# Gold coater for electron-microscope specimens

**Who and why**
- Microscopy laboratories. Specimens that don't conduct charge up in the beam and need a thin gold film first.
- Product: a benchtop sputter coater.

**Goals**
- Film of 2 to 30 nm. The user sets the thickness and the run ends by itself.
- At least 10 standard pin stubs per run (3.2 mm pins, 12.7 mm heads).
- Specimen face settable from 25 to 40 mm below the gold source, with stub and specimen together up to 10 mm tall.
- Specimens can be cleaned in the chamber before coating.
- Heat-sensitive specimens survive.
- Ready to coat within 3 minutes of closing; runs of up to 2 minutes.
- The user can see that coating is running.
- The user changes the gold source within 10 minutes, with ordinary hand tools.

**Limits**
- At most 600 mm wide, 420 mm deep and 350 mm high over fixed fittings, without hoses and cables. Nothing on the floor.
- At most 30 kg.
- 115 V, at most 4 A.
- Room at 15 to 35 °C. No cooling water.

**Fits the laboratory's**
- C13 mains cord
- argon at 0.35 bar gauge, hose of 6 mm bore
- extraction line, ending in a nozzle for 8 mm hose
- thickness monitor, BNC

**Safety**
- IEC 61010-1.
- No high voltage while the chamber is open; live parts reachable only with a tool.
- Chamber wall carries full vacuum with a factor of 10.

**Business**
- 100 a year.
- Works cost at most 5,000 dollars; dedicated tooling at most 8,000 dollars in all.

---

## What the brief loads

- **Air pressure.** Ten stubs and room around them lead to a chamber about 120 mm across. Air presses its lid with π/4 × 120² × 0.1013 = 1.15 kN.
- **Heat.** I choose a supply of up to 3 kV and 30 mA, so 90 W. A two-minute run puts 10.8 kJ into the head.
- **Voltage.** 3 kV reaches the gold during coating and the stage during cleaning.
- **Pumping.** Coating needs about 0.02 to 0.08 mbar. The chamber holds 1.2 litres (110 mm bore, 129 mm between lands).

## Where the chamber stands

The pump must sit in the cabinet, since the floor is barred. On its mounts it reaches 212 mm above the bench. The chamber, from baseplate to knob, takes another 187 mm.

| Layout | Result | Verdict |
|---|---|---|
| Chamber on top of the pump | 212 + 187 = 399 mm high | over 350 |
| Chamber wholly in front | 124 + 300 + 31 for rear fittings = 455 mm deep | over 420 |
| Chamber in a recess beside the controls | 302 mm high, 375 mm deep | chosen |

A low plinth carries the chamber, and an alcove behind it cuts into the sloping front. The head and glass lift straight up past the cover. Controls fill the rest of the 60° face.

## Closing the chamber without a clamp

| Choice | Alternative | Why it loses |
|---|---|---|
| Cut glass tube, two flat plates | blown bell jar | needs a mould, and the head would need a hole in the glass |
| L-shaped gaskets stretched over the glass | O-ring grooves and clamps | more machining; the air already clamps with 1.15 kN |
| 1.6 m³/h pump, 8.5 kg | 5 m³/h pump, typically about 20 kg | the other 14.3 kg brings the machine over 30 kg |

The glass is 120 mm across with a 5 mm wall. Its hoop stress is 0.101 × 60 / 5 = 1.2 MPa, in compression. The head's weight makes the first seal, then air presses the gaskets at 1,150 N / 1,806 mm² = 0.64 MPa. Air also pushes up under the baseplate, so the plinth carries only weight. A coned step on each plate centres the gasket.

## Gold on the specimens, not on the holder

The gold target is a ring, 75 mm outside and 50 mm inside, under an aluminium cathode. A magnet in the central anode draws electrons away from the specimens, which keeps heat off them.

A glow needs room to form, so earthed metal stays close to the head's live parts that should not sputter. The shield lies 2 mm below and 2.5 mm outside the target's clamp ring. The anode lies 2 mm inside the cathode's bore.

Heat leaves through 3 mm of alumina into the top plate: 25 W/mK × 2,454 mm² / 3 mm = 20 W/K. The two dry joints in vacuum pass far less; I estimate the cathode 40 to 65 K above the plate, to be tested. The plate's 0.48 kg of aluminium takes the whole run with a rise of 10,800 / (0.48 × 900) = 25 K, so a single run needs no water. Runs in quick succession add up; the wait between them is still to be worked out.

Three screws free the shield, and the clamp ring then unscrews by hand.

## A stage that slides, seals and carries 3 kV

A PEEK stem slides 35 mm in an earthed post. A stainless rod through it feeds the stage, so a reversing relay can make the specimens the cathode for cleaning. Ribs on the stem's foot give 33 mm of surface path to earth. A screw in a keyway stops the stage turning and winding up its lead. The stub disc holds twelve stubs at a closest pitch of 16 mm.

## Gas, air and permission for high voltage

- Argon passes a fine metering valve, then a solenoid valve at the baseplate that shuts without power.
- The vent valve is open without power and wired straight across the 24 V supply, so switching off lets air in.
- High voltage needs four things: the controller's request, a gauge reading below 0.1 mbar, a vacuum switch, and a shut cover.

## Pieces and how 100 a year are made

The cost aim and tooling limit settle this table: only the gasket and the insulator need dedicated tools.

| Pieces | Material | Process and what it asks |
|---|---|---|
| Chassis, cheeks, cover, plinth, alcove | steel DC01, 1.5 mm | laser, press brake, powder coat; one bend radius, relieved corners, masked earth points |
| Baseplate, top plate, cathode, anode, shield | aluminium 6061-T6 | turned and drilled; seal lands finished in one chucking |
| Post, stage dish, stub disc | aluminium 6061-T6 | turned; the post black anodised with its thread masked for earth, the others gilded |
| Manifold | aluminium 6061-T6 | milled from bar |
| Stem, stage stop | PEEK | turned; the stem gun-drilled first |
| Target ring | stainless 304 | turned from hollow bar |
| Glass | borosilicate | drawn tube, cut, annealed, ends ground |
| Gaskets | FKM | compression moulded |
| Insulator | alumina | pressed, fired, both faces ground |

Bought: pump, mist filter, gauge, valves, high-voltage module, relay, 24 V supply, fan, connectors, switches and hoses. The pump hose is wire-reinforced so that it does not flatten in its bends.

## Building it while the plinth is open

1. Fit the chassis with feet, rear connectors, supplies and relay.
2. On the bench, build baseplate, post and stage; screw them to the plinth with valves, manifold and leads.
3. Lower plinth and alcove into the chassis, screw on the hatch and the two front feet, then add the pump, hoses and cheeks.
4. Add the wired panel, then the cover with its fan.
5. Build the head; set gaskets, glass and head in place.

## Check against the brief

| Target | Verdict |
|---|---|
| 2 to 30 nm, automatic end | to be tested; the controller counts charge, which needs calibrating |
| 10 stubs | met: 12 |
| 25 to 40 mm distance | met: the disc's face travels from 19.5 to 54.5 mm below the gold, which leaves 44.5 mm over a 10 mm stub and specimen |
| Cleaning in the chamber | provided; to be tested, also at the lowest setting, where 3 mm part the live dish from the earthed post |
| Heat-sensitive specimens | to be tested |
| Ready in 3 minutes | to be tested; 1.2 l at 0.44 l/s takes about 27 s to 0.05 mbar before outgassing and hose losses |
| Two-minute runs, no water | plate rise 25 K a run by calculation; cathode and repeated runs to be tested |
| Coating visible | met, through the glass, as long as gold is wiped off it |
| Source change in 10 minutes | to be timed |
| 600 × 420 × 350 mm | met: 522 × 375 × 302 |
| 30 kg | met: 22.8 kg |
| 4 A at 115 V | to be tested: 300 W / 115 V = 2.6 A at a power factor of 1; 4 A allows a factor down to 0.65 |
| 15 to 35 °C | to be tested at 35 °C |
| Mains, argon, extraction, monitor | met: C14 inlet, 6 mm tail, 8 mm hose, BNC socket |
| Factor of 10 on the wall | met by calculation: glass 1.2 MPa against about 100 MPa in compression; top plate 1.24 × 0.101 × (55 / 12)² = 2.6 MPa, about 8 MPa at the edge of a hole, against about 270 MPa; the baseplate is thicker |
| High-voltage safety, IEC 61010-1 | to be tested |
| Cost and tooling | not costed; folded sheet, cut tube and bought units serve them, but before release parts and labour must be added up against 5,000 dollars, and the gasket and insulator tools against 8,000 |

Trade-offs I accept:

- The glass and head have no parking place on the machine and need free bench behind it. Only the last 4 mm of setting them down are guided.
- Filling the pump with oil means taking the cover off, about twice a year.

Still open: the hatch under the plinth needs a tool but has no switch of its own, and the stage's 3 kV foot lies behind it. Either a switch is added in series with the cover's, or the IEC 61010-1 assessment must show that a warning label is enough.

Not accepted: a plinth without feet of its own. Its front edge reaches about 100 mm ahead of the chassis's front feet, so on those four alone a leaning hand may tip the machine. Two lower feet, 8 mm high, therefore stand under the plinth's front corners, within 5 mm of its edge, and the hatch is cut back at its corners to clear them. Before release the machine still needs a tipping test with the chamber on and off.

design.py (build123d, millimetres) builds the pieces and their assembly, and ends with product, the parts list, where each made piece names the folder of its shop programs. Its other words: bodies: what moves as one, the first standing still; joins: how the copies of a body hold; joints: a tree, each at 0 in the pose drawn; after: joints that move first; holds_by: the pair that keeps a setting, or hand, or load; loose: taken away before the rest moves; stops: copies that meet at the end of a range; cables: drawn only; order: each copy with the way it comes from, and how far; show: about six seconds of the product at work; gas: the working gas of a hot-air engine; comes_out: pulls right out; slack: loose by nature, but captive; along: threaded on before the wire is fixed; in_place: wound, tied or threaded where it sits; yearly: how many are made in a year; spec: the ratings, loads, sizes and flows of such a product; turn: leaves its place by turning; harnesses: wires and cables with their ends, holds and runs, cut to length. Part 1 of 3:

FILE: design.py
"""Benchtop DC sputter coater, open for loading: the glass and its head stand on the bench behind the cabinet."""
from math import cos, radians, sin, tan

from build123d import *


# Cabinet; corners are (y, z)
T, BEND, SEAM, COAT = 1.5, 1.5, 0.3, 0.2  # sheet, inside radius, gap between sheets, room for two coats of powder
WIDTH, OPENING, DEPTH, FOOT_H = 522, 482.6, 300, 15
SLOPE, FACE, TOP_W = 60, 266, 48
NOSE, TOE, HEEL, KNEE = (0, 72), (29, FOOT_H), (DEPTH, FOOT_H), (DEPTH, 69)
BROW = (FACE * cos(radians(SLOPE)), NOSE[1] + FACE * sin(radians(SLOPE)))
CROWN = (BROW[0] + TOP_W, BROW[1])
FLOOR, SKIN, CORNER = FOOT_H + T, OPENING / 2 - SEAM, BEND + T
CLEAR, CLINCH_HOLE = {3: 3.4, 4: 4.5, 5: 5.5, 6: 6.6}, 6.4
PITCH = {3: 0.5, 4: 0.7, 5: 0.8, 6: 1}
G18, G38 = (9.728, 0.907, 8.8), (16.662, 1.337, 15)  # ISO 228 G1/8 and G3/8: major, pitch, drill
RAIL_X, RAIL_L, RAIL_LEG, RAIL_LIP, RAIL_HOLES = 235.5, 170, 18, 8, 146
RAIL_BACK, RAIL_UNDER = 131, 182
FEET = [(x, y) for x in (-212, 212) for y in (70, 265)]

# Front panel; places are (x, up the slope)
PANEL_X, PANEL_LOW, PANEL_HIGH, RECESS, MID_SCREW_X = -17.5, 21, 245, 2, -11
PANEL_MID = (PANEL_LOW + PANEL_HIGH) / 2
KEY, KEY_X, KEY_PITCH, KEY_ROWS, KEY_TRAVEL = (12.5, 8), 15.5, 28.5, (117, 79), 2.5
KEYS = [(KEY_X + k * KEY_PITCH, KEY_ROWS[row]) for k, row in ((0, 0), (1, 0), (3, 1), (0, 1), (1, 1), (2, 1))]
KEY_LAMPS, LAMP_WINDOW, LAMP_D, PIPE_L = [(x - 6, v - 9) for x, v in KEYS[1:3] + KEYS[4:]], (4.5, 2.5), 2, 3.5
CHART, CHART_STEP, CHART_N, TICK = (32.5, 145), 5.2, 9, (0.5, 0.3)
CHART_LAMPS = [(CHART[0] + k * CHART_STEP, CHART[1] + (CHART_N - k) * CHART_STEP) for k in range(CHART_N + 1)]
COLUMN, READOUT_V, READOUT = 170, 188.5, (33.5, 14.5)
BANKS, DIGIT, BANK_ENDS, BANK_H = {3: 149, 2: 101}, 10, 12, 33
BANK_DEEP, BOARD_WINDOW = 32, (COLUMN, sum(BANKS.values()) / 2, 44, 84, 2)  # the banks pass through the board; middle, size, radius
MAINS, MAINS_CUT = (173.5, 12), (19, 12)
BOARD, BOARD_T, BOARD_GAP = (2, 222, 46, 215), 1.6, 12
BOARD_POSTS = [(30, 98), (87, 98), *[(x, v) for x in (9, 112, 215) for v in (53, 208)]]
BOARD_PLUGS = {"J1": (190, 57), "J2": (45, 56), "J3": (92, 56), "J5": (128, 152), "J6": (128, 74)}

# Plinth and alcove
AXIS_X, AXIS_Y = -121, 21  # the chamber's axis
PLINTH_W, PLINTH_FRONT, PLINTH_LOW, DECK = 208, -44, 8, 86
LEFT, RIGHT = AXIS_X - PLINTH_W / 2, AXIS_X + PLINTH_W / 2
NOTCH_Y, SOLE_Y, TAB_Y, TAB_W, DECK_HOLE = 33, 31, (36, 92), 18, 106
TAB_HOLES = [(x, y) for x in (LEFT - 10, RIGHT + 10) for y in (46, 82)]
HATCH_AT, HATCH, HATCH_LAP, HATCH_HOLES, HATCH_EAR = (AXIS_X, -5), (150, 54), (25, 5), 180, 26
FRONT_FEET = [(AXIS_X + s * 91, -31) for s in (-1, 1)]  # under the plinth's front corners, against tipping
WALL, ALCOVE_RIGHT, ALCOVE_TOP = 135, -22, 286
WALL_SLOT, WALL_HOLES = (-73, 233), [(-156, 267), (-156, 274)]
SHELF_W, SHELF_Y, SHELF_Z, SHELF_PINS, PIN_BACK = 88, 100, 262, (-36, -15, 15, 36), 5
CLIP_AT, CLIP_H, CLIP_FOOT, CLIP_ARM, CLIP_ANGLE = (-124, WALL, 106), 13, 26, 50, 45
CLIP_HOLES = [(-14, 6.5), (-14, -9)]

# Baseplate and stage; places are from the chamber's axis
PLATE_D, STEP_D, STEP_TIP, STEP_H, LAND = 124, 108, 104, 4, 17
BASE_H = LAND + STEP_H
GAS_PORT, VENT_PORT, LEAD_PORT, LEAD_HOLE = (15, 42), (-45, 0), (34, 0), 10.2
PLUG_L, BOOT_D, BOOT_TOP, TIE_Z, LEAD_PITCH = 30, 4.6, 88.5, 85, 4  # the sensor lead, from the tip of its plug
PUMP_PORT, PUMP_BORE = (-24, 27), 14
BASE_SCREWS, BASE_TAP = [(x, y) for x in (-50, 50) for y in (-29, 29)], 10
GLAND_D, GLAND_H, POST_M, POST_NOSE, POST_TAP, POST_SINK = 14.9, 3, 18, 16.2, 9, 15  # O-ring 11 x 2.5 under M18 x 1
POST_AF, POST_H, POST_BORE, LOCK_Z, STAGE_TURN = 25, 27, 11, 11, 30
STEM_D, SPIGOT_D, SPIGOT_H, COLLAR_D, RIB = POST_BORE - 0.08, 8, 4.5, 18, 3
COLLAR_H = 5 * RIB
ROD_D, ROD_BORE, ROD_SEAL, ROD_IN, ROD_TAIL, SLEEVE_H = 4, 4.2, (6.3, 1.9), 5.5, 13, 4
ROD_THREAD = ROD_TAIL - SLEEVE_H + 1.5  # runs out short of the seal
STAGE_Z, STAGE_UP = 157, 12  # at the stem's shoulder
STAGE_DOWN, STEM_L = STAGE_Z - DECK - BASE_H - POST_H, STAGE_Z - DECK + STAGE_UP
GUIDE_Z, GUIDE_L, DOG, KEYWAY = 23, 6, (2.8, 2.5), (3, 1.8)  # a dog-point screw in the back of the post keys the stem
KEYWAY_Z = (GUIDE_Z - POST_H - STAGE_DOWN - STAGE_UP - 0.5, GUIDE_Z - POST_H + 0.5)  # runs past both stops, and stays above the seal
RIM_D, DISH_D, DISH_BORE, DISH_H, DISH_T, RIM_NOTCH, RIM_HOLE = 98, 77, 74, 23, 2, (11, 3.5, 1.5), (41.5, 2.5)
SPACER_AF, SPACER_H, STOP_D, STOP_H = 20, 7, 20, 3
ROD_TOP = ROD_IN + SPACER_H + 2  # threaded
DISC_D, DISC_H, DISC_TAP, STUB_HOLE, STUB_RINGS = 69, 10, 6.6, 3.3, ((16, 0), (28, 30))  # for 1/8 inch stub pins
ROD_L = ROD_TAIL + COLLAR_H + STEM_L + STOP_H + DISH_T + SPACER_H + ROD_IN
BLOCK_W, BLOCK_H, BLOCK_Y, PAD_H, BLOCK_AXIS, BLOCK_BOLT = 40, 34, (-14, 53), 2, 21, 15  # manifold
BLOCK_GROOVE, GAUGE_Y, PORT_TAP = (17, 22.4, 1.5), 38, 8  # O-ring 17 x 2

# Needle valve, from the underside of the deck
VALVE_AT, KNOB_D, KNOB_TOP_D, KNOB_Z, KNOB_H = (-40, -22), 22, 20, 11.5, 29
VALVE_AF, VALVE_L, VALVE_TAP, NECK_M, NECK_H, NUT_H, BONNET_H = 20, 21, 5.5, 12, 10.5, 4, 15
NEEDLE_TURNS, NEEDLE_PITCH, SEAT_D, SEAT_Z, OUTLET_Z = 10, 0.35, 2, -9, -6  # 0.02 to 0.08 mbar takes 0.35 to 1.4 sccm, over three turns
SHANK_D, SHANK_FLAT, SHANK_TOP, GRUB_Z, SKIRT_D, KNOB_SKIRT = 4, 1.5, 27, 22, 12, 5

# Glass and head; the head's heights are from its gasket land
PARK, GLASS_D, GLASS_WALL, GLASS_H, GASKET_T, GASKET_H = (-60, 390), 120, 5, 125, 2, 8
LID_H, LID_TAP, LID_STUD, LID_EARTH, INSULATOR_T, TARGET = 12, 8, (8, 1.25, 2, 11), (-36, 30), 3, (75, 50, 0.5)
CATHODE_M, CATHODE_BORE, CATHODE_H, CATHODE_THREAD, CATHODE_BOLTS = 78, TARGET[1], 14, (3, 8), 31
JACK_AT, JACK_H, AIR_GROOVE, AIR_HOLE = (-CATHODE_BOLTS, 0), 22, (2.5, 0.5), (2, -3)
RING_D, RING_LIP, RING_LIP_T, RING_RELIEF = 82, 71, 1.5, 1
SHIELD_D, SHIELD_BORE, SHIELD_H, SHIELD_RIM, SHIELD_LIP, SHIELD_BOLTS = 91, 87, 23, (STEP_TIP, 2), (68, 2), 48.7
ANODE_D, ANODE_H, MAGNET = CATHODE_BORE - 4, SHIELD_H, (30, 10, 10)

# Units in the cabinet
KF_D, KF_RIM, KF_RECESS, KF_TUBE, KF_WEB, KF_BOLT = 30, 3, (17.2, 2.5), 20, 3.9, 25  # ISO 2861 KF16
HOSE_BORE, HOSE_D, TAIL_Z, BARB_L, BARBS, TAIL_BORE = 13, 21, 18, 6, 4, 10
PUMP_AT, MOUNT_H, PUMP_FEET, PORT_Z, INLET_X, EXHAUST = (55, 193), 20, (160, 70), 160, -55, (-100, -30, 140)
OIL_X, SIGHT_Z, DRAIN_Z, DRAIN_L, SIGHT_V = -110, 60, 18, 66, 35  # sight glass and drain face the rear
FILTER_D, FILTER_H, NOZZLE_Z, EXHAUST_HOSE, GROMMET, GROMMET_D = 40, 85, 72, (12, 8), (120, 42), 16
HV_AT, SUPPLY_AT, RELAY_AT, GAS_INLET = (72, 88), (169, 107), (-150, 200), (8, 0, 14)
UNIT_HOLES = {HV_AT: 40, SUPPLY_AT: 27.5, RELAY_AT: 18}  # two M3 each, so far from the middle
INLET_AT, INLET_CUT, ARGON_AT, CABLE_AT, MONITOR_AT = (185, 43), (32, 27.5), (-190, 31.5), (-145, 40), (-218, 48)  # rear wall, (x, z)
EARTH_AT = [(140, 268), (15, 280), (150, 46), (-212, 185), (-115, 258)]  # for inlet, cover, panel, baseplate and head
INTERLOCK_AT, INTERLOCK_Y, INTERLOCK_HOLES, STRIKER_Z, STRIKER_W, STRIKER_LEG = (-85, 56), 10, 22, 71, 20, 36
FAN_AT, FAN, FAN_H, FAN_HOLES, AIR_AT, BOND_AT, PANEL_BOND = (160, 70), 92, 25, 82.5, (-55, 70), (18, 35), (135, 34)
TIES = [(-5, 122, 0), (-85, 122, 0), (-160, 122, 0), (216, 160, 90), (216, 225, 90), (-20, 193, 0), (100, 253, 0), (20, 253, 0), (-70, 235, 90), (-175, 152, 135)]  # x, y and turn
PLINTH_TIE = (45, 42)  # (y, z) on its left wall

UP, CUT, FLIP = (Align.CENTER, Align.CENTER, Align.MIN), Mode.SUBTRACT, Rot(180, 0, 0)
FRONT = Plane((0, *NOSE), (1, 0, 0), (0, -sin(radians(SLOPE)), cos(radians(SLOPE))))
BACK = Plane((0, *KNEE), (-1, 0, 0), (0, CROWN[1] - KNEE[1], KNEE[0] - CROWN[0]))
UNDER = Plane((0, 0, FOOT_H), (-1, 0, 0), (0, 0, -1))
UNIT_SCREWS = [(x + s * half, y) for (x, y), half in UNIT_HOLES.items() for s in (-1, 1)]
MOUNTS = [(PUMP_AT[0] + i * PUMP_FEET[0] / 2, PUMP_AT[1] + j * PUMP_FEET[1] / 2) for i in (-1, 1) for j in (-1, 1)]
BLOCK_SCREWS = [(PUMP_PORT[0] + s * BLOCK_BOLT, PUMP_PORT[1]) for s in (-1, 1)]


# Features
def rod(d, z0, z1, mode=Mode.ADD):
    with Locations((0, 0, z0)):
        Cylinder(d / 2, z1 - z0, align=UP, mode=mode)


def slab(x, y, z0, z1, mode=Mode.ADD):
    with Locations((0, 0, z0)):
        Box(x, y, z1 - z0, align=UP, mode=mode)


def block(x0, x1, y0, y1, z0, z1, mode=Mode.ADD):
    with Locations((x0, y0, z0)):
        Box(x1 - x0, y1 - y0, z1 - z0, align=Align.MIN, mode=mode)


def hexagon(flats, z0, z1, mode=Mode.ADD):
    with BuildSketch(Plane.XY.offset(z0)) as section:
        RegularPolygon(flats / 2, 6, major_radius=False)
    extrude(section.sketch, z1 - z0, mode=mode)


def rims(piece, d, *heights):
    """The circular edges of that diameter at those heights."""
    return [e for e in piece.edges().filter_by(GeomType.CIRCLE)
            if abs(2 * e.radius - d) < 1e-3 and any(abs(e.arc_center.Z - z) < 1e-3 for z in heights)]


def folded(plane, points, length, bend=BEND):
    """A bent strip: the points run along one face, and the metal lies to their left."""
    face = [Vector(p) for p in points]
    ways = [(b - a).normalized() for a, b in zip(face, face[1:])]
    turns = list(zip(ways[:1] + ways, ways + ways[-1:]))
    back = [p + Vector(0, 0, T).cross(a + b) / (1 + a.dot(b)) for p, (a, b) in zip(face, turns)]
    with BuildSketch(plane) as section:
        Polygon(*face, *back[::-1], align=None)
        for p, q, (a, b) in list(zip(face, back, turns))[1:-1]:
            for corner, radius in zip((p, q) if a.cross(b).Z > 0 else (q, p), (bend + T, bend)):
                fillet(section.vertices().sort_by_distance(corner)[0], radius)
    extrude(section.sketch, length, dir=plane.z_dir)


def snaps(width):
    """Two barbs that catch behind a coated cut-out of that width."""
    with BuildSketch(Plane.XZ) as barbs:
        with Locations((width / 2, -T - COAT)):
            Polygon((-0.5, 0), (-0.5, -6), (0.7, 0), align=None)
        mirror(about=Plane.YZ)
    extrude(barbs.sketch, 3, both=True)


def centring_step():
    """Its cone leads into the gasket from 2 aside, and clears the bore of the narrowest glass."""
    rod(STEP_D, 0, 1)
    with Locations((0, 0, 1)):
        Cone(STEP_D / 2, STEP_TIP / 2, STEP_H - 1, align=UP)


def on_slope(v):
    return v * cos(radians(SLOPE)), NOSE[1] + v * sin(radians(SLOPE))


def ring(d, bore, h):
    with BuildPart() as piece:
        rod(d, 0, h)
        rod(bore, 0, h, CUT)
    return piece.part


def kf_flange(length, bore=16):
    """ISO 2861 KF16: the face on z = 0, its tube above."""
    with BuildPart() as flange:
        rod(KF_D, 0, KF_RIM)
        with Locations((0, 0, KF_RIM)):
            Cone(KF_D / 2, KF_TUBE / 2, (KF_D - KF_TUBE) / 2 * tan(radians(15)), align=UP)
        rod(KF_TUBE, 0, length)
        rod(KF_RECESS[0], 0, KF_RECESS[1], CUT)
        rod(bore, 0, length, CUT)
    return flange.part


def barbs(hose, z):
    with Locations(*[(0, 0, z + k * BARB_L) for k in range(BARBS)]):
        Cone(hose / 2 + 0.4, hose / 2 - 0.1, BARB_L, align=UP)


# Cabinet
def make_chassis():
    with BuildPart() as chassis:
        folded(Plane.YZ.offset(-SKIN), [on_slope(PANEL_LOW), NOSE, TOE, HEEL, (DEPTH, KNEE[1] - 2 * SEAM)], 2 * SKIN)
        block(LEFT - SEAM, RIGHT + SEAM, -T, NOTCH_Y, 0, 2 * DECK, CUT)
        with Locations(FRONT.location * Pos(*MAINS)):
            slab(MAINS_CUT[0] + COAT, MAINS_CUT[1] + COAT, -T, 0, CUT)
        with BuildSketch(Plane.XY.offset(FOOT_H)):
            for places, d in ((FEET, CLINCH_HOLE), (TAB_HOLES, CLEAR[5]), (MOUNTS, CLEAR[6]), (UNIT_SCREWS, CLEAR[3]), (EARTH_AT, 4)):
                with Locations(*places):
                    Circle(d / 2)
            with Locations((0, RAIL_UNDER)), GridLocations(2 * RAIL_X, RAIL_HOLES, 2, 2):
                Circle(CLEAR[5] / 2)
        extrude(amount=T, mode=CUT)
        with BuildSketch(Plane.XZ.offset(-DEPTH)):  # mains, argon, monitor, head cable, exhaust, oil drain and interlock
            with Locations(INLET_AT):
                RectangleRounded(INLET_CUT[0] + COAT, INLET_CUT[1] + COAT, 1)
            for place, d in ((ARGON_AT, 10.4), (MONITOR_AT, 10.4), (CABLE_AT, 16.4), (GROMMET, GROMMET_D), ((PUMP_AT[0] + OIL_X, FLOOR + MOUNT_H + DRAIN_Z), 17)):
                with Locations(place):
                    Circle(d / 2)
            with Locations(INTERLOCK_AT), GridLocations(INTERLOCK_HOLES, 0, 2, 1):
                Circle(CLEAR[3] / 2)
        extrude(amount=T, mode=CUT)
    return chassis.part


def make_cover():
    edge = BACK.from_local_coords((0, 2 * SEAM))
    with BuildPart() as cover:
        folded(Plane.YZ.offset(-SKIN), [(edge.Y, edge.Z), CROWN, BROW, on_slope(PANEL_HIGH)], 2 * SKIN)
        with BuildSketch(BACK):  # screws, fan grille, earth stud, oil window and air inlet; no terminal lies under a slot
            with Locations((0, RAIL_BACK)), GridLocations(2 * RAIL_X, RAIL_HOLES, 2, 2):
                Circle(CLEAR[5] / 2)
            with Locations(FAN_AT):
                with GridLocations(FAN_HOLES, FAN_HOLES, 2, 2):
                    Circle(CLEAR[4] / 2)
                with GridLocations(7, 0, 12, 1):
                    SlotOverall(72, 4.5, rotation=90)
            with Locations(BOND_AT):
                Circle(2)
            with Locations((-PUMP_AT[0] - OIL_X, SIGHT_V)):
                RectangleRounded(*READOUT, 1.5, rotation=90)
            with Locations(AIR_AT), GridLocations(7, 0, 16, 1):
                SlotOverall(72, 4.5, rotation=90)
        extrude(amount=-T, mode=CUT)
    return cover.part


def make_striker():  # inside the cover; it presses the interlock's plunger squarely
    root = BACK.offset(-T).intersect(Axis((0, 0, STRIKER_Z), (0, 1, 0)))
    top = root + BACK.y_dir * STRIKER_LEG
    with BuildPart() as striker:
        folded(Plane.YZ.offset(-STRIKER_W / 2), [(root.Y - 16, STRIKER_Z), (root.Y, STRIKER_Z), (top.Y, top.Z)], STRIKER_W)
    return striker.part


def make_left_cheek():
    corners, rim = [Vector(0, *p) for p in (NOSE, TOE, HEEL, KNEE, CROWN, BROW)], (WIDTH - OPENING) / 2
    sides = [b - a for a, b in zip(corners, corners[1:] + corners[:1])]
    mitres = [tan(radians(sides[k - 1].get_angle(side) / 2)) for k, side in enumerate(sides)]
    with BuildPart() as cheek:
        with BuildSketch(Plane.YZ):
            Polygon(NOSE, TOE, HEEL, KNEE, CROWN, BROW, align=None)
            offset(amount=-CORNER, kind=Kind.INTERSECTION)
        extrude(amount=T)
        for corner, side, start, end in zip(corners, sides, mitres, mitres[1:] + mitres[:1]):
            across = Plane(corner, (1, 0, 0), side)
            folded(across.offset(CORNER * start + 2 * SEAM), [(rim, 0), (0, 0), (0, -CORNER - 1)], side.length - CORNER * (start + end) - 4 * SEAM)
            with Locations(across):  # the flanges meet in relieved corners
                block(CORNER, rim, -T, 0, T * start + 0.1, side.length - T * end - 0.1)
    return cheek.part


def make_right_cheek():
    return mirror(make_left_cheek(), Plane.YZ)


def make_rail():
    reach = WIDTH / 2 - T - RAIL_X
    with BuildPart() as rail:
        folded(Plane.XZ.offset(-RAIL_L / 2), [(reach, -RAIL_LEG), (reach, 0), (-RAIL_LIP, 0)], RAIL_L)
        with GridLocations(0, RAIL_HOLES, 1, 2):
            Hole(CLINCH_HOLE / 2)
    return rail.part


def make_lap_tab():  # inside the left cheek; it backs the narrow strip of chassis beside the plinth
    return Box(28, 14, T, align=UP)


def make_plinth():
    section = [(RIGHT, FLOOR + CORNER), (RIGHT, DECK), (LEFT, DECK), (LEFT, FLOOR + CORNER)]
    with BuildPart() as plinth:
        folded(Plane.YZ.offset(LEFT + CORNER), [(WALL + 2 * T, DECK), (PLINTH_FRONT, DECK), (PLINTH_FRONT, PLINTH_LOW), (SOLE_Y, PLINTH_LOW)], PLINTH_W - 2 * CORNER)
        folded(Plane.XZ.offset(-TAB_Y[0]), section, TAB_Y[0] - PLINTH_FRONT - CORNER)
        tabs = [(RIGHT + TAB_W, FLOOR + T), (RIGHT, FLOOR + T), *section[1:3], (LEFT, FLOOR + T), (LEFT - TAB_W, FLOOR + T)]
        folded(Plane.XZ.offset(-TAB_Y[1]), tabs, TAB_Y[1] - TAB_Y[0])
        block(LEFT, RIGHT, PLINTH_FRONT, PLINTH_FRONT + T, PLINTH_LOW + CORNER, DECK - CORNER)
        for x in (LEFT, RIGHT - T):
            block(x, x + T, PLINTH_FRONT + T + SEAM, NOTCH_Y - 1, PLINTH_LOW, DECK - CORNER)
        with BuildSketch(Plane.XY.offset(DECK)):
            with Locations((AXIS_X, AXIS_Y)):
                Circle(DECK_HOLE / 2)
                with Locations(PUMP_PORT):
                    RectangleRounded(BLOCK_W + 2, 2 - 2 * BLOCK_Y[0], 2)
                with Locations(*BASE_SCREWS):
                    Circle(CLEAR[4] / 2)
            with Locations(VALVE_AT):
                Circle(NECK_M / 2 + 0.15)
        extrude(amount=-T, mode=CUT)
        with Locations(*TAB_HOLES):
            rod(CLINCH_HOLE, FLOOR, FLOOR + T, CUT)
        with Locations(*FRONT_FEET):
            rod(CLINCH_HOLE, PLINTH_LOW, PLINTH_LOW + T, CUT)
        with BuildSketch(Plane.XY.offset(PLINTH_LOW)), Locations(HATCH_AT):
            RectangleRounded(*HATCH, 5)
            with GridLocations(HATCH_HOLES, 0, 2, 1):
                Circle(CLINCH_HOLE / 2)
        extrude(amount=T, mode=CUT)
    return plinth.part


def make_hatch():  # under the plinth; it opens the way to the stage's foot, the feedthrough and the gas joints
    with BuildPart() as hatch:
        with BuildSketch():
            RectangleRounded(HATCH[0] + 2 * HATCH_LAP[1], HATCH[1] + 2 * HATCH_LAP[1], 5)
            RectangleRounded(HATCH[0] + 2 * HATCH_LAP[0], HATCH_EAR, 5)  # ears for the screws, clear of the front feet
        extrude(amount=T)
        with GridLocations(HATCH_HOLES, 0, 2, 1):
            Hole(CLEAR[5] / 2)
    return hatch.part


def make_alcove():
    across = Plane(FRONT.from_local_coords((0, PANEL_HIGH - SEAM)), (1, 0, 0), -FRONT.y_dir)
    length = PANEL_HIGH - PANEL_LOW - 2 * SEAM
    with BuildPart() as alcove:
        folded(Plane.XY.offset(DECK), [(ALCOVE_RIGHT, 0), (ALCOVE_RIGHT, WALL + T), (LEFT, WALL + T), (LEFT, 0)], ALCOVE_TOP - DECK)
        with Locations(FRONT):
            block(LEFT - T, AXIS_X, 0, FACE, -RECESS - CORNER, FACE, CUT)
            block(AXIS_X, 0, 0, FACE, -RECESS - T - CORNER, FACE, CUT)
        folded(across, [(LEFT + T, -RECESS - CORNER - 0.5), (LEFT + T, -RECESS), (-SKIN, -RECESS)], length)
        folded(across, [(MID_SCREW_X + RAIL_LIP, -RECESS - T), (ALCOVE_RIGHT - T, -RECESS - T), (ALCOVE_RIGHT - T, -RECESS - T - CORNER - 0.5)], length)
        block(LEFT + CORNER, ALCOVE_RIGHT - CORNER, WALL, WALL + T, DECK, BROW[1] - 2 * CORNER)
        for x, d in ((-RAIL_X, CLEAR[5]), (MID_SCREW_X, CLINCH_HOLE)):
            with Locations(FRONT.location * Pos(x, PANEL_MID)), GridLocations(0, RAIL_HOLES, 1, 2):
                rod(d, -RECESS - 2 * T, 0, CUT)
        with BuildSketch(Plane.XZ.offset(-WALL)):
            with Locations(WALL_SLOT):
                SlotOverall(40, 3, rotation=90)
            with Locations(*WALL_HOLES, *[(CLIP_AT[0] + x, CLIP_AT[2] + z) for x, z in CLIP_HOLES]):
                Circle(CLEAR[3] / 2)
        extrude(amount=-T, mode=CUT)
    return alcove.part


def make_pin_shelf():
    with BuildPart() as shelf:
        folded(Plane.YZ.offset(-SHELF_W / 2), [(WALL - SHELF_Y, -RAIL_LEG), (WALL - SHELF_Y, 0), (0, 0)], SHELF_W)
        with Locations(*[(x, PIN_BACK) for x in SHELF_PINS]):
            Hole(1.5)
    return shelf.part


def make_wall_bracket():
    arm = Pos(-CLIP_FOOT, 0) * Rot(0, 0, CLIP_ANGLE) * Pos(-CLIP_ARM, 0)
    with BuildPart() as bracket:
        folded(Plane.XY, [(0, 0), (-CLIP_FOOT, 0), arm.position], CLIP_H, 4 * T)  # the least radius for spring strip
        block(CLIP_HOLES[0][0] - CLIP_H / 2, CLIP_HOLES[0][0] + CLIP_H / 2, -T, 0, CLIP_HOLES[1][1] - CLIP_H / 2, 0)
        with BuildSketch(Plane(arm * Rot(90, 0, 0))):
            Polygon((0, 2), (CLIP_H - 2, CLIP_H), (0, CLIP_H), align=None)
        with BuildSketch(Plane.XZ), Locations(*CLIP_HOLES):
            Circle(CLEAR[3] / 2)
        extrude(amount=T, mode=CUT)
    return bracket.part


# Front panel
def make_panel(engraved=True):
    with BuildPart() as panel:
        block(PANEL_X, SKIN, PANEL_LOW + SEAM, PANEL_HIGH - SEAM, -T, 0)
        with BuildSketch():
            with Locations((MID_SCREW_X, PANEL_MID), (RAIL_X, PANEL_MID)), GridLocations(0, RAIL_HOLES, 1, 2):
                Circle(CLEAR[5] / 2)
            with Locations(*KEYS):
                Rectangle(KEY[0] + 1.2, KEY[1] + 1.2)
            with Locations(*KEY_LAMPS):
                Rectangle(LAMP_WINDOW[0] + 0.2, LAMP_WINDOW[1] + 0.2)
            with Locations(*CHART_LAMPS):
                Circle(LAMP_D / 2 + 0.1)
            with Locations((COLUMN, READOUT_V)):
                RectangleRounded(*READOUT, 1.5)
            for digits, v in BANKS.items():
                with Locations((COLUMN, v)):
                    Rectangle(digits * DIGIT + BANK_ENDS - 3, BANK_H - 2)
        extrude(amount=-T, mode=CUT)
        if engraved:  # the grid that the pressure lamps are read by
            for line in (Edge.make_line(*ends) for ends in chart_lines()):
                with Locations(Plane(line @ 0.5, line % 0, (0, 0, 1))):
                    slab(line.length + TICK[0], TICK[0], -TICK[1], 0, CUT)
    return panel.part


def chart_lines():
    return [*[((x, CHART[1]), (x, v)) for x, v in CHART_LAMPS[:-1]], *[((CHART[0], v), (x, v)) for x, v in CHART_LAMPS[1:]], CHART_LAMPS[::CHART_N]]


def make_window():
    with BuildPart() as window:
        with BuildSketch():
            RectangleRounded(READOUT[0] + 10, READOUT[1] + 10, 2)
        extrude(amount=T)
    return window.part


def make_control_board():
    with BuildPart() as board:
        block(*BOARD, 0, BOARD_T)
        with Locations(*BOARD_POSTS):
            Hole(1.6)
        with BuildSketch(), Locations(BOARD_WINDOW[:2]):
            RectangleRounded(*BOARD_WINDOW[2:])
        extrude(amount=BOARD_T, mode=CUT)
    return board.part


# Baseplate and stage
def make_baseplate():
    with BuildPart() as plate:
        rod(PLATE_D, 0, LAND)
        with Locations((0, 0, LAND)):
            centring_step()
        chamfer(rims(plate, PLATE_D, 0, LAND), 0.5)
        rod(POST_BORE + 0.2, 0, BASE_H, CUT)
        rod(GLAND_D, BASE_H - POST_SINK - GLAND_H, BASE_H, CUT)
        rod(POST_M - 1, BASE_H - POST_SINK, BASE_H, CUT)
        rod(POST_M, BASE_H - POST_TAP, BASE_H, CUT)
        with Locations(GAS_PORT, VENT_PORT):
            rod(G18[2], 0, BASE_H, CUT)
            rod(G18[0], 0, PORT_TAP, CUT)
        for place, d in ((LEAD_PORT, LEAD_HOLE), (PUMP_PORT, PUMP_BORE)):
            with Locations(place):
                rod(d, 0, BASE_H, CUT)
        with Locations(*BASE_SCREWS, *BLOCK_SCREWS):
            tapped(4, BASE_TAP)
    return plate.part


def tapped(m, depth):
    """A blind coarse thread from z = 0 upward, drilled two pitches deeper."""
    rod(m, 0, depth, CUT)
    rod(m - PITCH[m], 0, depth + 2 * PITCH[m], CUT)


def make_post():
    with BuildPart() as post:
        hexagon(POST_AF, 0, POST_H)
        Cone(POST_AF / 2 + POST_H - 0.5, POST_AF / 2 - 0.5, POST_H, align=UP, mode=Mode.INTERSECT)
        rod(POST_NOSE, 0.1 - POST_SINK, 0)  # its nose keeps the O-ring in the gland
        rod(POST_M, 1.5 - POST_TAP, -2)
        chamfer(rims(post, POST_M, 1.5 - POST_TAP), 0.6)
        Hole(POST_BORE / 2)
        with Locations(Location((0, 0, LOCK_Z), (90, 0, 0)), Location((0, 0, GUIDE_Z), (-90, 0, 0))):
            rod(4, 0, POST_AF, CUT)
    return post.part


def make_stem():
    end = -STEM_L - COLLAR_H
    with BuildPart() as stem:
        rod(SPIGOT_D - 0.05, 0, SPIGOT_H)
        rod(STEM_D, end, 0)
        with Locations(*[(0, 0, end + 2 * k * RIB) for k in range(3)]):
            rod(COLLAR_D, 0, RIB)  # upper stop; its ribs give 33 of creepage for 3 kV
        chamfer(rims(stem, STEM_D, 0), 0.4)
        rod(ROD_BORE, end, SPIGOT_H, CUT)
        rod(ROD_SEAL[0], end, end + ROD_SEAL[1], CUT)
        with BuildSketch(Plane.XZ.offset(-STEM_D / 2)), Locations((0, sum(KEYWAY_Z) / 2)):  # keeps the stage from winding up its lead
            SlotCenterToCenter(KEYWAY_Z[1] - KEYWAY_Z[0], KEYWAY[0], rotation=90)
        extrude(amount=KEYWAY[1], mode=CUT)
    return stem.part


def make_stage_rod():  # ties the stage together and feeds it for etching
    with BuildPart() as tie:
        rod(ROD_D, 0, ROD_L)
        chamfer(rims(tie, ROD_D, 0, ROD_L), 0.4)
    return tie.part


def make_stage_dish():
    with BuildPart() as dish:
        rod(DISH_D, 0, DISH_H)
        rod(RIM_D, DISH_H - DISH_T, DISH_H)
        rod(DISH_BORE, DISH_T, DISH_H, CUT)
        fillet(rims(dish, DISH_BORE, DISH_H) + rims(dish, DISH_D, 0), 2)
        fillet(rims(dish, DISH_BORE, DISH_T), 1)
        Hole(SPIGOT_D / 2)
        with BuildSketch(Plane.XY.offset(DISH_H)):
            with Locations((0, -RIM_D / 2)):
                RectangleRounded(RIM_NOTCH[0], 2 * RIM_NOTCH[1], RIM_NOTCH[2])
            with Locations((0, -RIM_HOLE[0])):
                Circle(RIM_HOLE[1] / 2)
        extrude(amount=-DISH_T, mode=CUT)
    return dish.part


def make_stage_spacer():  # the rod's upper nut: it clamps the dish and feeds it, and stays on when the disc comes off
    return make_nut(ROD_D, SPACER_AF, SPACER_H)


def make_stage_stop():  # keeps the dish, which is live while etching, off the earthed post
    return ring(STOP_D, SPIGOT_D, STOP_H)


def make_stub_disc():
    with BuildPart() as disc:
        rod(DISC_D, 0, DISC_H)
        chamfer(rims(disc, DISC_D, 0, DISC_H), 0.8)
        for radius, start in STUB_RINGS:
            with PolarLocations(radius, 6, start):
                Hole(STUB_HOLE / 2)
        tapped(ROD_D, DISC_TAP)
    return disc.part


def make_manifold():
    with BuildPart() as manifold:
        block(-BLOCK_W / 2, BLOCK_W / 2, *BLOCK_Y, -BLOCK_H, -PAD_H)
        slab(BLOCK_W, -2 * BLOCK_Y[0], -PAD_H, 0)
        with Locations((0, 0, -BLOCK_GROOVE[2])):
            add(ring(BLOCK_GROOVE[1], BLOCK_GROOVE[0], BLOCK_GROOVE[2]), mode=CUT)
        rod(PUMP_BORE, -BLOCK_AXIS, 0, CUT)
        with GridLocations(2 * BLOCK_BOLT, 0, 2, 1):
            Hole(CLEAR[4] / 2)
        with Locations(Location((0, BLOCK_Y[1], -BLOCK_AXIS), (90, 0, 0))):
            rod(G38[2], 0, BLOCK_Y[1] + PUMP_BORE / 2 + 1, CUT)
            rod(G38[0], 0, PORT_TAP + 2, CUT)
        with Locations(*[Location((s * BLOCK_W / 2, GAUGE_Y, -BLOCK_AXIS), (0, -90 * s, 0)) for s in (-1, 1)]):  # vacuum switch and gauge
            rod(G18[2], 0, BLOCK_W / 2, CUT)
            rod(G18[0], 0, PORT_TAP, CUT)
    return manifold.part


def make_pump_adapter():
    with BuildPart() as adapter:
        add(kf_flange(TAIL_Z, TAIL_BORE))
        rod(HOSE_BORE, TAIL_Z, TAIL_Z + (BARBS - 1) * BARB_L)
        with Locations((0, 0, TAIL_Z + (BARBS - 1) * BARB_L)):
            Cone(HOSE_BORE / 2 + 0.6, HOSE_BORE / 2 - 0.4, BARB_L, align=UP)
        Hole(TAIL_BORE / 2)
    return adapter.part


def make_valve_body():
    with BuildPart() as body:
        hexagon(VALVE_AF, -VALVE_L, 0)
        rod(NECK_M, 0, NECK_H)
        rod(NECK_M - 2, NECK_H, BONNET_H)
        rod(SHANK_D, SEAT_Z, BONNET_H, CUT)
        Hole(SEAT_D / 2)
        rod(5, -VALVE_L, VALVE_TAP - VALVE_L, CUT)
        with Locations(Location((0, VALVE_AF / 2, OUTLET_Z), (90, 0, 0))):
            rod(5, 0, VALVE_TAP, CUT)
            rod(2.5, 0, VALVE_AF / 2, CUT)
    return body.part


def make_needle():  # its spring, seal, stops and long lapped tip are left out
    with BuildPart() as needle:
        rod(SHANK_D - 0.04, SEAT_Z, SHANK_TOP)
        rod(SHANK_D, 0, NECK_H)
        block(-2, 2, SHANK_FLAT, 2, GRUB_Z - 4, SHANK_TOP, CUT)
    return needle.part


def make_knob():
    with BuildPart() as knob:
        Cone(KNOB_D / 2, KNOB_TOP_D / 2, KNOB_H, align=UP)
        fillet(rims(knob, KNOB_TOP_D, KNOB_H), 3)
        rod(SKIRT_D, 0, KNOB_SKIRT, CUT)
        rod(SHANK_D, 0, SHANK_TOP + 2 - KNOB_Z, CUT)
        with Locations(Location((0, 0, GRUB_Z - KNOB_Z), (-90, 0, 0))):
            rod(3, 0, KNOB_D, CUT)
    return knob.part


# Glass and head
def make_glass():
    return ring(GLASS_D, GLASS_D - 2 * GLASS_WALL, GLASS_H)


def make_gasket():  # an L section, stretched over the end of the glass
    with BuildPart() as gasket:
        add(ring(PLATE_D, STEP_D + 0.6, GASKET_H))
        rod(0.98 * GLASS_D, GASKET_T, GASKET_H, CUT)
    return gasket.part


def make_top_plate():  # only the jack's port goes through
    m, _, relief, top = LID_STUD
    with BuildPart() as plate:
        rod(PLATE_D, 0, LID_H)
        with Locations(FLIP):
            centring_step()
        rod(m - 1.6, LID_H, LID_H + relief)
        rod(m, LID_H + relief, LID_H + top)  # for the ball knob, DIN 319 E32
        chamfer(rims(plate, PLATE_D, 0), 0.5)
        chamfer(rims(plate, PLATE_D, LID_H), 1.5)
        chamfer(rims(plate, m, LID_H + top), 0.8)
        with Locations((0, 0, -STEP_H)):
            tapped(4, LID_TAP)
            for radius, start in ((CATHODE_BOLTS, 0), (SHIELD_BOLTS, 60)):
                with PolarLocations(radius, 3, start):
                    tapped(3, LID_TAP)
        with Locations(Pos(*LID_EARTH, LID_H) * FLIP):
            tapped(4, LID_TAP)
        with Locations(JACK_AT):
            Hole(G18[2] / 2)
            rod(G18[0], LID_H - PORT_TAP, LID_H, CUT)
    return plate.part


def make_insulator():  # alumina, which passes the cathode's heat to the top plate
    with BuildPart() as insulator:
        add(ring(SHIELD_BORE - 3, ANODE_D + 2, INSULATOR_T))
        with PolarLocations(CATHODE_BOLTS, 3):
            Hole(2)
        with Locations(JACK_AT):
            Hole(3.5)
    return insulator.part


def make_cathode():
    with BuildPart() as cathode:
        rod(TARGET[0], 0, CATHODE_H)
        rod(CATHODE_M, *CATHODE_THREAD)
        chamfer(rims(cathode, CATHODE_M, CATHODE_THREAD[0]), 0.6)
        Hole(CATHODE_BORE / 2)
        with PolarLocations(CATHODE_BOLTS, 3):
            Hole(CLEAR[3] / 2)
            rod(6, 0, CATHODE_H / 2, CUT)
            block(-CATHODE_BOLTS / 2, 0, -AIR_GROOVE[0] / 2, AIR_GROOVE[0] / 2, 0, AIR_GROOVE[1], CUT)  # vents the counterbore behind the target
    return cathode.part


def make_target_ring(bore=CATHODE_M):  # knurled; screws onto the cathode and clamps the target's rim
    with BuildPart() as clamp:
        rod(RING_D, -TARGET[2] - RING_LIP_T, CATHODE_THREAD[1])
        chamfer(rims(clamp, RING_D, -TARGET[2] - RING_LIP_T), 0.8)
        Hole(RING_LIP / 2)
        rod(TARGET[0] + 0.4, -TARGET[2], RING_RELIEF, CUT)
        rod(CATHODE_M + 0.2, RING_RELIEF, CATHODE_THREAD[0], CUT)
        rod(bore, *CATHODE_THREAD, CUT)
    return clamp.part


def make_shield():  # 2 to 2.5 from the target ring, too near for a glow; three screws free it, and it draws straight off
    with BuildPart() as shield:
        rod(SHIELD_D, -SHIELD_H, 0)
        rod(SHIELD_RIM[0], -SHIELD_RIM[1], 0)
        Hole(SHIELD_LIP[0] / 2)
        rod(SHIELD_BORE, SHIELD_LIP[1] - SHIELD_H, 0, CUT)
        chamfer(rims(shield, SHIELD_D, -SHIELD_H) + rims(shield, SHIELD_LIP[0], -SHIELD_H) + rims(shield, SHIELD_RIM[0], -SHIELD_RIM[1]), 0.6)
        with PolarLocations(SHIELD_BOLTS, 3, 60):
            Hole(CLEAR[3] / 2)
    return shield.part


def make_anode():  # also the inner dark-space shield: 2 from the cathode's bore, and on past the target
    with BuildPart() as anode:
        rod(ANODE_D, -ANODE_H, 0)
        fillet(rims(anode, ANODE_D, -ANODE_H), 2)
        rod(MAGNET[0] + 0.3, -MAGNET[2] - 0.1, 0, CUT)
        Hole(CLEAR[4] / 2)
        with Locations(Location((0, 0, AIR_HOLE[1]), (-90, 0, 0))):
            rod(AIR_HOLE[0], 0, ANODE_D, CUT)  # vents the magnet's pocket
    return anode.part


# Bought fasteners and seals
def make_pan_screw(m, length):
    d, h = {3: (5.6, 2.4), 4: (8, 3.1), 5: (9.5, 3.7), 6: (12, 4.6)}[m]
    with BuildPart() as screw:
        rod(d, 0, h)
        fillet(rims(screw, d, h), 0.55 * h)
        rod(m, -length, 0)
        with PolarLocations(0, 2, 0, 180):
            slab(m, m / 5, h / 2, h, CUT)
    return screw.part


def make_cap_screw(m, length, vented=False):
    d, key = {3: (5.5, 2.5), 4: (7, 3)}[m]
    with BuildPart() as screw:
        rod(d, 0, m)
        rod(m, -length, 0)
        hexagon(key, m / 2, m, CUT)
        if vented:
            Hole(m / 8)
    return screw.part


def make_set_screw(m, length):
    with BuildPart() as screw:
        rod(m, -length, 0)
        chamfer(rims(screw, m, -length), 0.12 * m)
        hexagon(m / 2, -m / 2, 0, CUT)
    return screw.part


def make_guide_screw():  # tightens on its head, so that the dog stays clear of the keyway's floor
    with BuildPart() as screw:
        rod(5.5, 0, 2.4)
        slab(5.5, 0.6, 1.2, 2.4, CUT)
        rod(4, -GUIDE_L, 0)
        rod(DOG[0], -GUIDE_L - DOG[1], 0)
    return screw.part


def make_nut(m, flats, h):
    with BuildPart() as nut:
        hexagon(flats, 0, h)
        Hole(m / 2)
    return nut.part


def make_clinch_nut():
    with BuildPart() as nut:
        rod(8.7, 0, 2)
        rod(CLINCH_HOLE, -0.9, 0)
        Hole(2.5)
    return nut.part


def make_stud(m, length):
    return Cylinder(m / 2, length, align=UP)


def make_weld_stud():
    with BuildPart() as stud:
        rod(5.5, 0, 1)
        rod(4, 0, 12)
    return stud.part


def make_ball_knob():
    with BuildPart() as ball:
        with Locations((0, 0, 13)):
            Sphere(16)
        split(bisect_by=Plane.XY)
        rod(LID_STUD[0], 0, 12, CUT)
    return ball.part


def make_standoff():
    with BuildPart() as standoff:
        rod(6, 0, BOARD_GAP)
        rod(3, 0, 7, CUT)
    return standoff.part


def make_o_ring(bore, cord):
    return Torus((bore + cord) / 2, cord / 2)


def make_foot():
    with BuildPart() as foot:
        Cone(12.5, 15, FOOT_H, align=UP)
        Hole(2.65)
        rod(11, 0, FOOT_H - 4, CUT)
    return foot.part


def make_front_foot():
    with BuildPart() as foot:
        Cone(8.5, 9, PLINTH_LOW, align=UP)
        Hole(2.65)
        rod(11, 0, PLINTH_LOW - 2, CUT)
    return foot.part


def make_grommet():
    with BuildPart() as grommet:
        add(ring(GROMMET_D + 5, EXHAUST_HOSE[0], 3 * T))
        with Locations((0, 0, T)):
            add(ring(GROMMET_D + 5, GROMMET_D, T), mode=CUT)
    return grommet.part


def make_gland():  # drawn tightened on its cable
    with BuildPart() as gland:
        rod(16, -8, 7)
        hexagon(19, 0, 4.5)
        hexagon(19, 7, 17)
        rod(18, 17, 22)
        fillet(rims(gland, 18, 22), 4)
        Hole(3.8)
    return gland.part


def make_tie_mount():
    with BuildPart() as mount:
        slab(19, 19, 0, 1.5)
        slab(8, 6, 0, 4.5)
        slab(4, 6, 1.5, 3.2, CUT)
    return mount.part


# Bought vacuum and gas parts
def make_pump():
    with BuildPart() as pump:
        block(-155, -25, -50, 50, 10, 125)  # oil box
        fillet(pump.edges().filter_by(Axis.X), 12)
        block(-25, 15, -45, 45, 10, 135)
        block(-25, 15, -18, 18, 135, PORT_Z + 16)
        slab(PUMP_FEET[0] + 30, PUMP_FEET[1] + 26, 0, 12)
        with Locations(Location((15, 0, 63), (0, 90, 0))):
            rod(94, 0, 135)  # motor
            with PolarLocations(47, 20):
                slab(6, 2.5, 5, 105)
        block(80, 135, -28, 28, 100, 134)  # terminal box
        with Locations(Location((OIL_X, 50, SIGHT_Z), (-90, 0, 0)), (-135, 27, 125)):
            rod(20, 0, 5)  # sight glass, and the filler, which is open from above with the cover off
        with Locations(Location((OIL_X, 52, DRAIN_Z), (90, 0, 0))):
            rod(15, 0, 14)
            rod(G18[0], 0, PORT_TAP, CUT)
        for port, length in ((Location((INLET_X, 0, PORT_Z), (0, 90, 0)), 30), (Pos(EXHAUST) * FLIP, 15)):
            with Locations(port):
                add(kf_flange(length))
                rod(16, 0, length + 20, CUT)
        with GridLocations(*PUMP_FEET, 2, 2):
            rod(6, 0, 11, CUT)
    return pump.part


def make_pump_mount():
    with BuildPart() as mount:
        rod(25, 0, MOUNT_H)
        rod(6, MOUNT_H, MOUNT_H + 9)
        rod(6, 0, 8, CUT)
    return mount.part


def make_mist_filter():  # stands upright, so that the oil it catches runs back into the pump
    with BuildPart() as mist:
        add(kf_flange(25))
        rod(FILTER_D, 25, FILTER_H)
        fillet(rims(mist, FILTER_D, 25, FILTER_H), 4)
        with Locations(Location((0, 0, NOZZLE_Z), (0, 90, 0))):
            rod(12, 0, FILTER_D / 2 + 2)
            barbs(EXHAUST_HOSE[1], FILTER_D / 2 + 2)
            rod(6.5, 0, 2 * FILTER_D, CUT)
        rod(16, 0, FILTER_H - 5, CUT)
    return mist.part


def make_oil_drain():  # reaches out through the rear wall
    with BuildPart() as drain:
        rod(G18[0], -6, 0)
        rod(11, 0, DRAIN_L)
        hexagon(13, DRAIN_L - 7, DRAIN_L)  # cap
    return drain.part


def make_centring_ring():
    with BuildPart() as centring:
        Cylinder(8.5, 8)
        Cylinder(9, KF_WEB)
        Hole(8)
    return centring.part


def make_kf_clamp():  # one half; its flanks slope at 15 degrees
    with BuildPart() as clamp:
        Cylinder(21, 16)
        Box(2 * KF_BOLT + 9, 14, 16)
        block(-30, 30, -30, 0.5, -8, 8, CUT)
        with BuildSketch(Plane.XZ):
            Polygon((0, -8.96), (17, -4.41), (17, 4.41), (0, 8.96), align=None)
        revolve(axis=Axis.Z, mode=CUT)
        Hole(11)
        for x, d in ((KF_BOLT, CLEAR[4]), (-KF_BOLT, 4)):
            with Locations(Location((x, 0, 0), (90, 0, 0))):
                Hole(d / 2)
    return clamp.part


def make_hose_tail(thread, flats, hose, length=6):
    with BuildPart() as tail:
        rod(thread, -length, 0)
        hexagon(flats, 0, 7)
        barbs(hose, 7)
        Hole(0.38 * hose)
    return tail.part


def make_argon_tail():
    with BuildPart() as tail:
        add(make_hose_tail(10, 14, 6, 10))
        rod(5, -10, -4, CUT)
    return tail.part


def make_hose_clip(d):
    with BuildPart() as clip:
        rod(d + 1.4, -4, 4)
        block(d / 2 - 1, d / 2 + 6, -7, 7, -4, 4)
        Hole(d / 2 - 0.1)
    return clip.part


def make_tube_fitting():
    with BuildPart() as fitting:
        rod(5, -4, 0)
        hexagon(8, 0, 4)
        rod(7, 4, 6)
        hexagon(8, 6, 14)
        Hole(1.25)
        rod(4, 6, 14, CUT)
    return fitting.part


def make_hose(path, d, bore):
    with BuildPart() as hose:
        with BuildSketch(Plane(path @ 0, z_dir=path % 0)):
            Circle(d / 2)
            Circle(bore / 2, mode=CUT)
        sweep(path=path)
    return hose.part


def make_gas_valve():  # sits in the baseplate, after the needle, so that the argon stops at once
    with BuildPart() as valve:
        rod(G18[0], -6, 0)
        hexagon(13, 0, 6)
        slab(2 * GAS_INLET[0], 2 * GAS_INLET[0], 6, 22)  # banjo body, which swivels
        rod(18, 22, 48)  # coil
        rod(2.5, -6, GAS_INLET[2] + 2, CUT)
        with Locations(Location(GAS_INLET, (0, -90, 0))):
            rod(5, 0, VALVE_TAP, CUT)
            rod(2.5, 0, GAS_INLET[0] + 2, CUT)
    return valve.part


def unit_holes(unit):
    with GridLocations(2 * UNIT_HOLES[unit], 0, 2, 1):
        rod(3, 0, 6, CUT)


def make_vent_valve():
    with BuildPart() as valve:
        rod(G18[0], -6, 0)
        hexagon(13, 0, 6)
        rod(20, 6, 44)  # coil
        rod(9, 44, 50)  # air filter
        Hole(1)
    return valve.part


def make_gauge(neck, d, length):
    with BuildPart() as gauge:
        rod(G18[0], -6, 0)
        hexagon(14, 0, 8)
        rod(12, 8, neck)
        rod(d, neck, length)
        rod(5, -6, neck - 2, CUT)
    return gauge.part


def make_feedthrough():  # for the quartz sensor of a thickness monitor, by which the charge count is calibrated
    with BuildPart() as feed:
        rod(20, 0, 2.5)
        chamfer(rims(feed, 20, 2.5), 0.6)
        add(ring(16.2, 12, 1.15), mode=CUT)  # groove for the O-ring
        hexagon(9, 2.5, 4)
        rod(5, 4, 8)  # the lead is potted in here
        rod(10, -BASE_H - 6, 0)
        rod(6.3, -BASE_H - 12, 0)  # SMA socket
    return feed.part


def make_lead_plug():  # its boot is a supple sleeve, drawn straight and stiff
    with BuildPart() as plug:
        rod(5, 0, PLUG_L)
        for z in (0, 10):
            rod(6.4, z, z + 7)
        rod(5.2, 0, 4.5, CUT)
    return plug.part


def make_lead_tie():  # binds the doubled lead
    with BuildPart() as tie:
        with BuildSketch():
            with Locations((LEAD_PITCH / 2 - 0.5, 0)):
                SlotOverall(LEAD_PITCH + 5.5, 6.5)
            Circle(BOOT_D / 2, mode=CUT)
            with Locations((LEAD_PITCH, 0)):
                Circle(1.4, mode=CUT)
        extrude(amount=3.5)
    return tie.part


def make_monitor_socket():  # BNC
    with BuildPart() as socket:
        rod(10, -8, 0)
        hexagon(13, 0, 2.5)
        rod(9.6, 0, 15)
        rod(8.3, 5, 15, CUT)
        rod(4.7, -12, 13)
    return socket.part


def make_head_jack():  # SHV, IEC 60498
    with BuildPart() as jack:
        hexagon(14, 0, 6)
        rod(9.6, 6, JACK_H)
        rod(G18[0], -6, 0)
        rod(5.5, 1 - LID_H - STEP_H - INSULATOR_T, 0)  # ceramic
        rod(2, -LID_H - STEP_H - INSULATOR_T, 0)  # sprung pin, drawn pressed in by 1.5 on the cathode's back
    return jack.part


# Bought electrical parts
def make_hv_module():
    with BuildPart() as module:
        slab(104, 74, 0, 50)
        with GridLocations(6, 0, 9, 1):
            slab(3, 74, 40, 50, CUT)
        unit_holes(HV_AT)
    return module.part


def make_supply():
    with BuildPart() as supply:
        slab(78, 51, 0, 28)
        block(25, 39, -25.5, 25.5, 15, 28, CUT)  # terminals
        unit_holes(SUPPLY_AT)
    return supply.part


def make_relay():  # gives the high voltage to cathode or stage, and earths the other; its two earth tabs are one
    with BuildPart() as relay:
        slab(50, 36, 0, 30)
        fillet(relay.edges().filter_by(Axis.Z), 3)
        unit_holes(RELAY_AT)
    return relay.part


def make_inlet():  # IEC 60320 C14
    with BuildPart() as inlet:
        slab(31, 36, 0, 3)
        with BuildSketch():
            RectangleRounded(INLET_CUT[1] - 0.4, INLET_CUT[0] - 0.4, 2.3)
        extrude(amount=-24)
        snaps(INLET_CUT[1])
        with BuildSketch(Plane.XY.offset(3)), Locations((0, 5)):
            Polygon((-12.3, -8.3), (12.3, -8.3), (12.3, 3.3), (7.3, 8.3), (-7.3, 8.3), (-12.3, 3.3), align=None)
        extrude(amount=-16.5, mode=CUT)
        with Locations((-7, 3), (7, 3), (0, 7)):
            slab(2, 4, -14, 1.5)
            slab(0.8, 6.3, -32, -24)
        block(-12, 12, -14, -6, 2, 3, CUT)  # fuse drawer
    return inlet.part


def make_interlock():  # drawn with its plunger pressed in by 4
    with BuildPart() as switch:
        Box(28, 2 * INTERLOCK_Y, 16)
        rod(5, 0, STRIKER_Z - INTERLOCK_AT[1])
        with Locations(Rot(90, 0, 0)), GridLocations(INTERLOCK_HOLES, 0, 2, 1):
            Hole(1.5)
    return switch.part


def make_fan_frame():
    with BuildPart() as frame:
        slab(FAN, FAN, 0, FAN_H)
        Hole(FAN / 2 - 2)
        rod(48, 0, 3)
        with PolarLocations(0, 2, 0, 180):
            slab(FAN, 4, 0, 3)
        rod(8, 0, 18)
        with GridLocations(FAN_HOLES, FAN_HOLES, 2, 2):
            Hole(2.15)
    return frame.part


def make_fan_rotor():
    with BuildPart() as rotor:
        rod(48, 3.2, FAN_H - 2)
        with PolarLocations(32, 7), Locations(Location((0, 0, 13), (40, 0, 0))):
            Box(20, 22, 1.2)
        rod(8.1, 3, 18, CUT)
    return rotor.part


def make_mains_switch():
    with BuildPart() as switch:
        slab(24, 18, 0, 6)
        slab(MAINS_CUT[0] - 0.2, MAINS_CUT[1] - 0.2, -22, 0)
        snaps(MAINS_CUT[0])
        slab(21, 15, 1, 6, CUT)
        with GridLocations(12, 7, 2, 2):
            slab(4.8, 0.8, -29, -22)
    return switch.part

def make_mains_button():
    with BuildPart() as button:
        slab(20.8, 14.8, 1 + KEY_TRAVEL, 8)
        chamfer(button.edges().group_by(Axis.Z)[-1], 0.6)
    return button.part


def make_key_switch():
    with BuildPart() as switch:
        slab(8.5, 8.5, 0, 8.2)
        slab(3.4, 3.4, 1, 8.2, CUT)
    return switch.part


def make_key():
    with BuildPart() as key:
        slab(*KEY, 8.2 + KEY_TRAVEL, BOARD_GAP + T + 5)
        chamfer(key.edges().group_by(Axis.Z)[-1], 0.5)
        slab(3.3, 3.3, 1 + KEY_TRAVEL, BOARD_GAP)
    return key.part


def make_wheel_bank(digits):
    width = digits * DIGIT + BANK_ENDS
    with BuildPart() as bank:
        slab(width, BANK_H, 0, 2.5)
        chamfer(bank.edges().group_by(Axis.Z)[-1], 0.8)
        slab(width - 3.2, BANK_H - 2.2, -BANK_DEEP, 0)
        snaps(width - 3)
        with GridLocations(DIGIT, 0, digits, 1):
            slab(5.5, 10, 0.5, 2.5, CUT)
            slab(7, 12, 0.5, 2.2, CUT)
        with GridLocations(DIGIT, 23, digits, 2):  # count-up and count-down keys
            slab(7, 5, 1, 2.5, CUT)
            slab(4.5, 3, 1, 4.5)
        if digits == 2:
            with Locations((0, -6)):
                rod(2.5, 2.5, 3)  # decimal point
    return bank.part


# Places
front = FRONT.location
panel = front * Pos(0, 0, -RECESS)
board_face = panel * Pos(0, 0, -T - BOARD_GAP)
base = Pos(AXIS_X, AXIS_Y, DECK)
post = base * Pos(0, 0, BASE_H) * Rot(0, 0, STAGE_TURN)
lock = post * Location((0, -STEM_D / 2 - 6, LOCK_Z), (90, 0, 0))
guide = post * Location((0, POST_AF / 2, GUIDE_Z), (-90, 0, 0))
stage = Pos(AXIS_X, AXIS_Y, STAGE_Z) * Rot(0, 0, STAGE_TURN)
stem_end = stage * Pos(0, 0, -STEM_L - COLLAR_H) * FLIP
manifold = base * Pos(*PUMP_PORT)
tail = manifold * Location((0, BLOCK_Y[1], -BLOCK_AXIS), (-90, 0, 0))
gauge = manifold * Location((BLOCK_W / 2, GAUGE_Y, -BLOCK_AXIS), (0, 90, 0))
vacuum_switch = manifold * Location((-BLOCK_W / 2, GAUGE_Y, -BLOCK_AXIS), (0, -90, 0))
vent = base * Pos(*VENT_PORT) * FLIP
feed = base * Pos(*LEAD_PORT, BASE_H)
valve = Pos(*VALVE_AT, DECK - T)
pump = Pos(*PUMP_AT, FLOOR + MOUNT_H)
kf_joints = [pump * Pos(INLET_X - KF_WEB / 2, 0, PORT_Z) * Rot(0, 90, 0), pump * Pos(EXHAUST) * Pos(0, 0, KF_WEB / 2)]
kf_halves = [joint * Rot(0, 0, turn) for turn in (0, 180) for joint in kf_joints]
adapter = kf_joints[0] * FLIP * Pos(0, 0, KF_WEB / 2)
mist = kf_joints[1] * Pos(0, 0, KF_WEB / 2)
nozzle = mist * Location((FILTER_D / 2 + 2, 0, NOZZLE_Z), (0, 90, 0))
drain = Location((OIL_X, 52, DRAIN_Z), (-90, 0, 0))
hv, supply, relay = (Pos(*at, FLOOR) for at in UNIT_HOLES)
argon, monitor, gland, outlet = (Location((x, DEPTH, z), (-90, 0, 0)) for x, z in (ARGON_AT, MONITOR_AT, CABLE_AT, GROMMET))
gas = base * Pos(*GAS_PORT) * FLIP
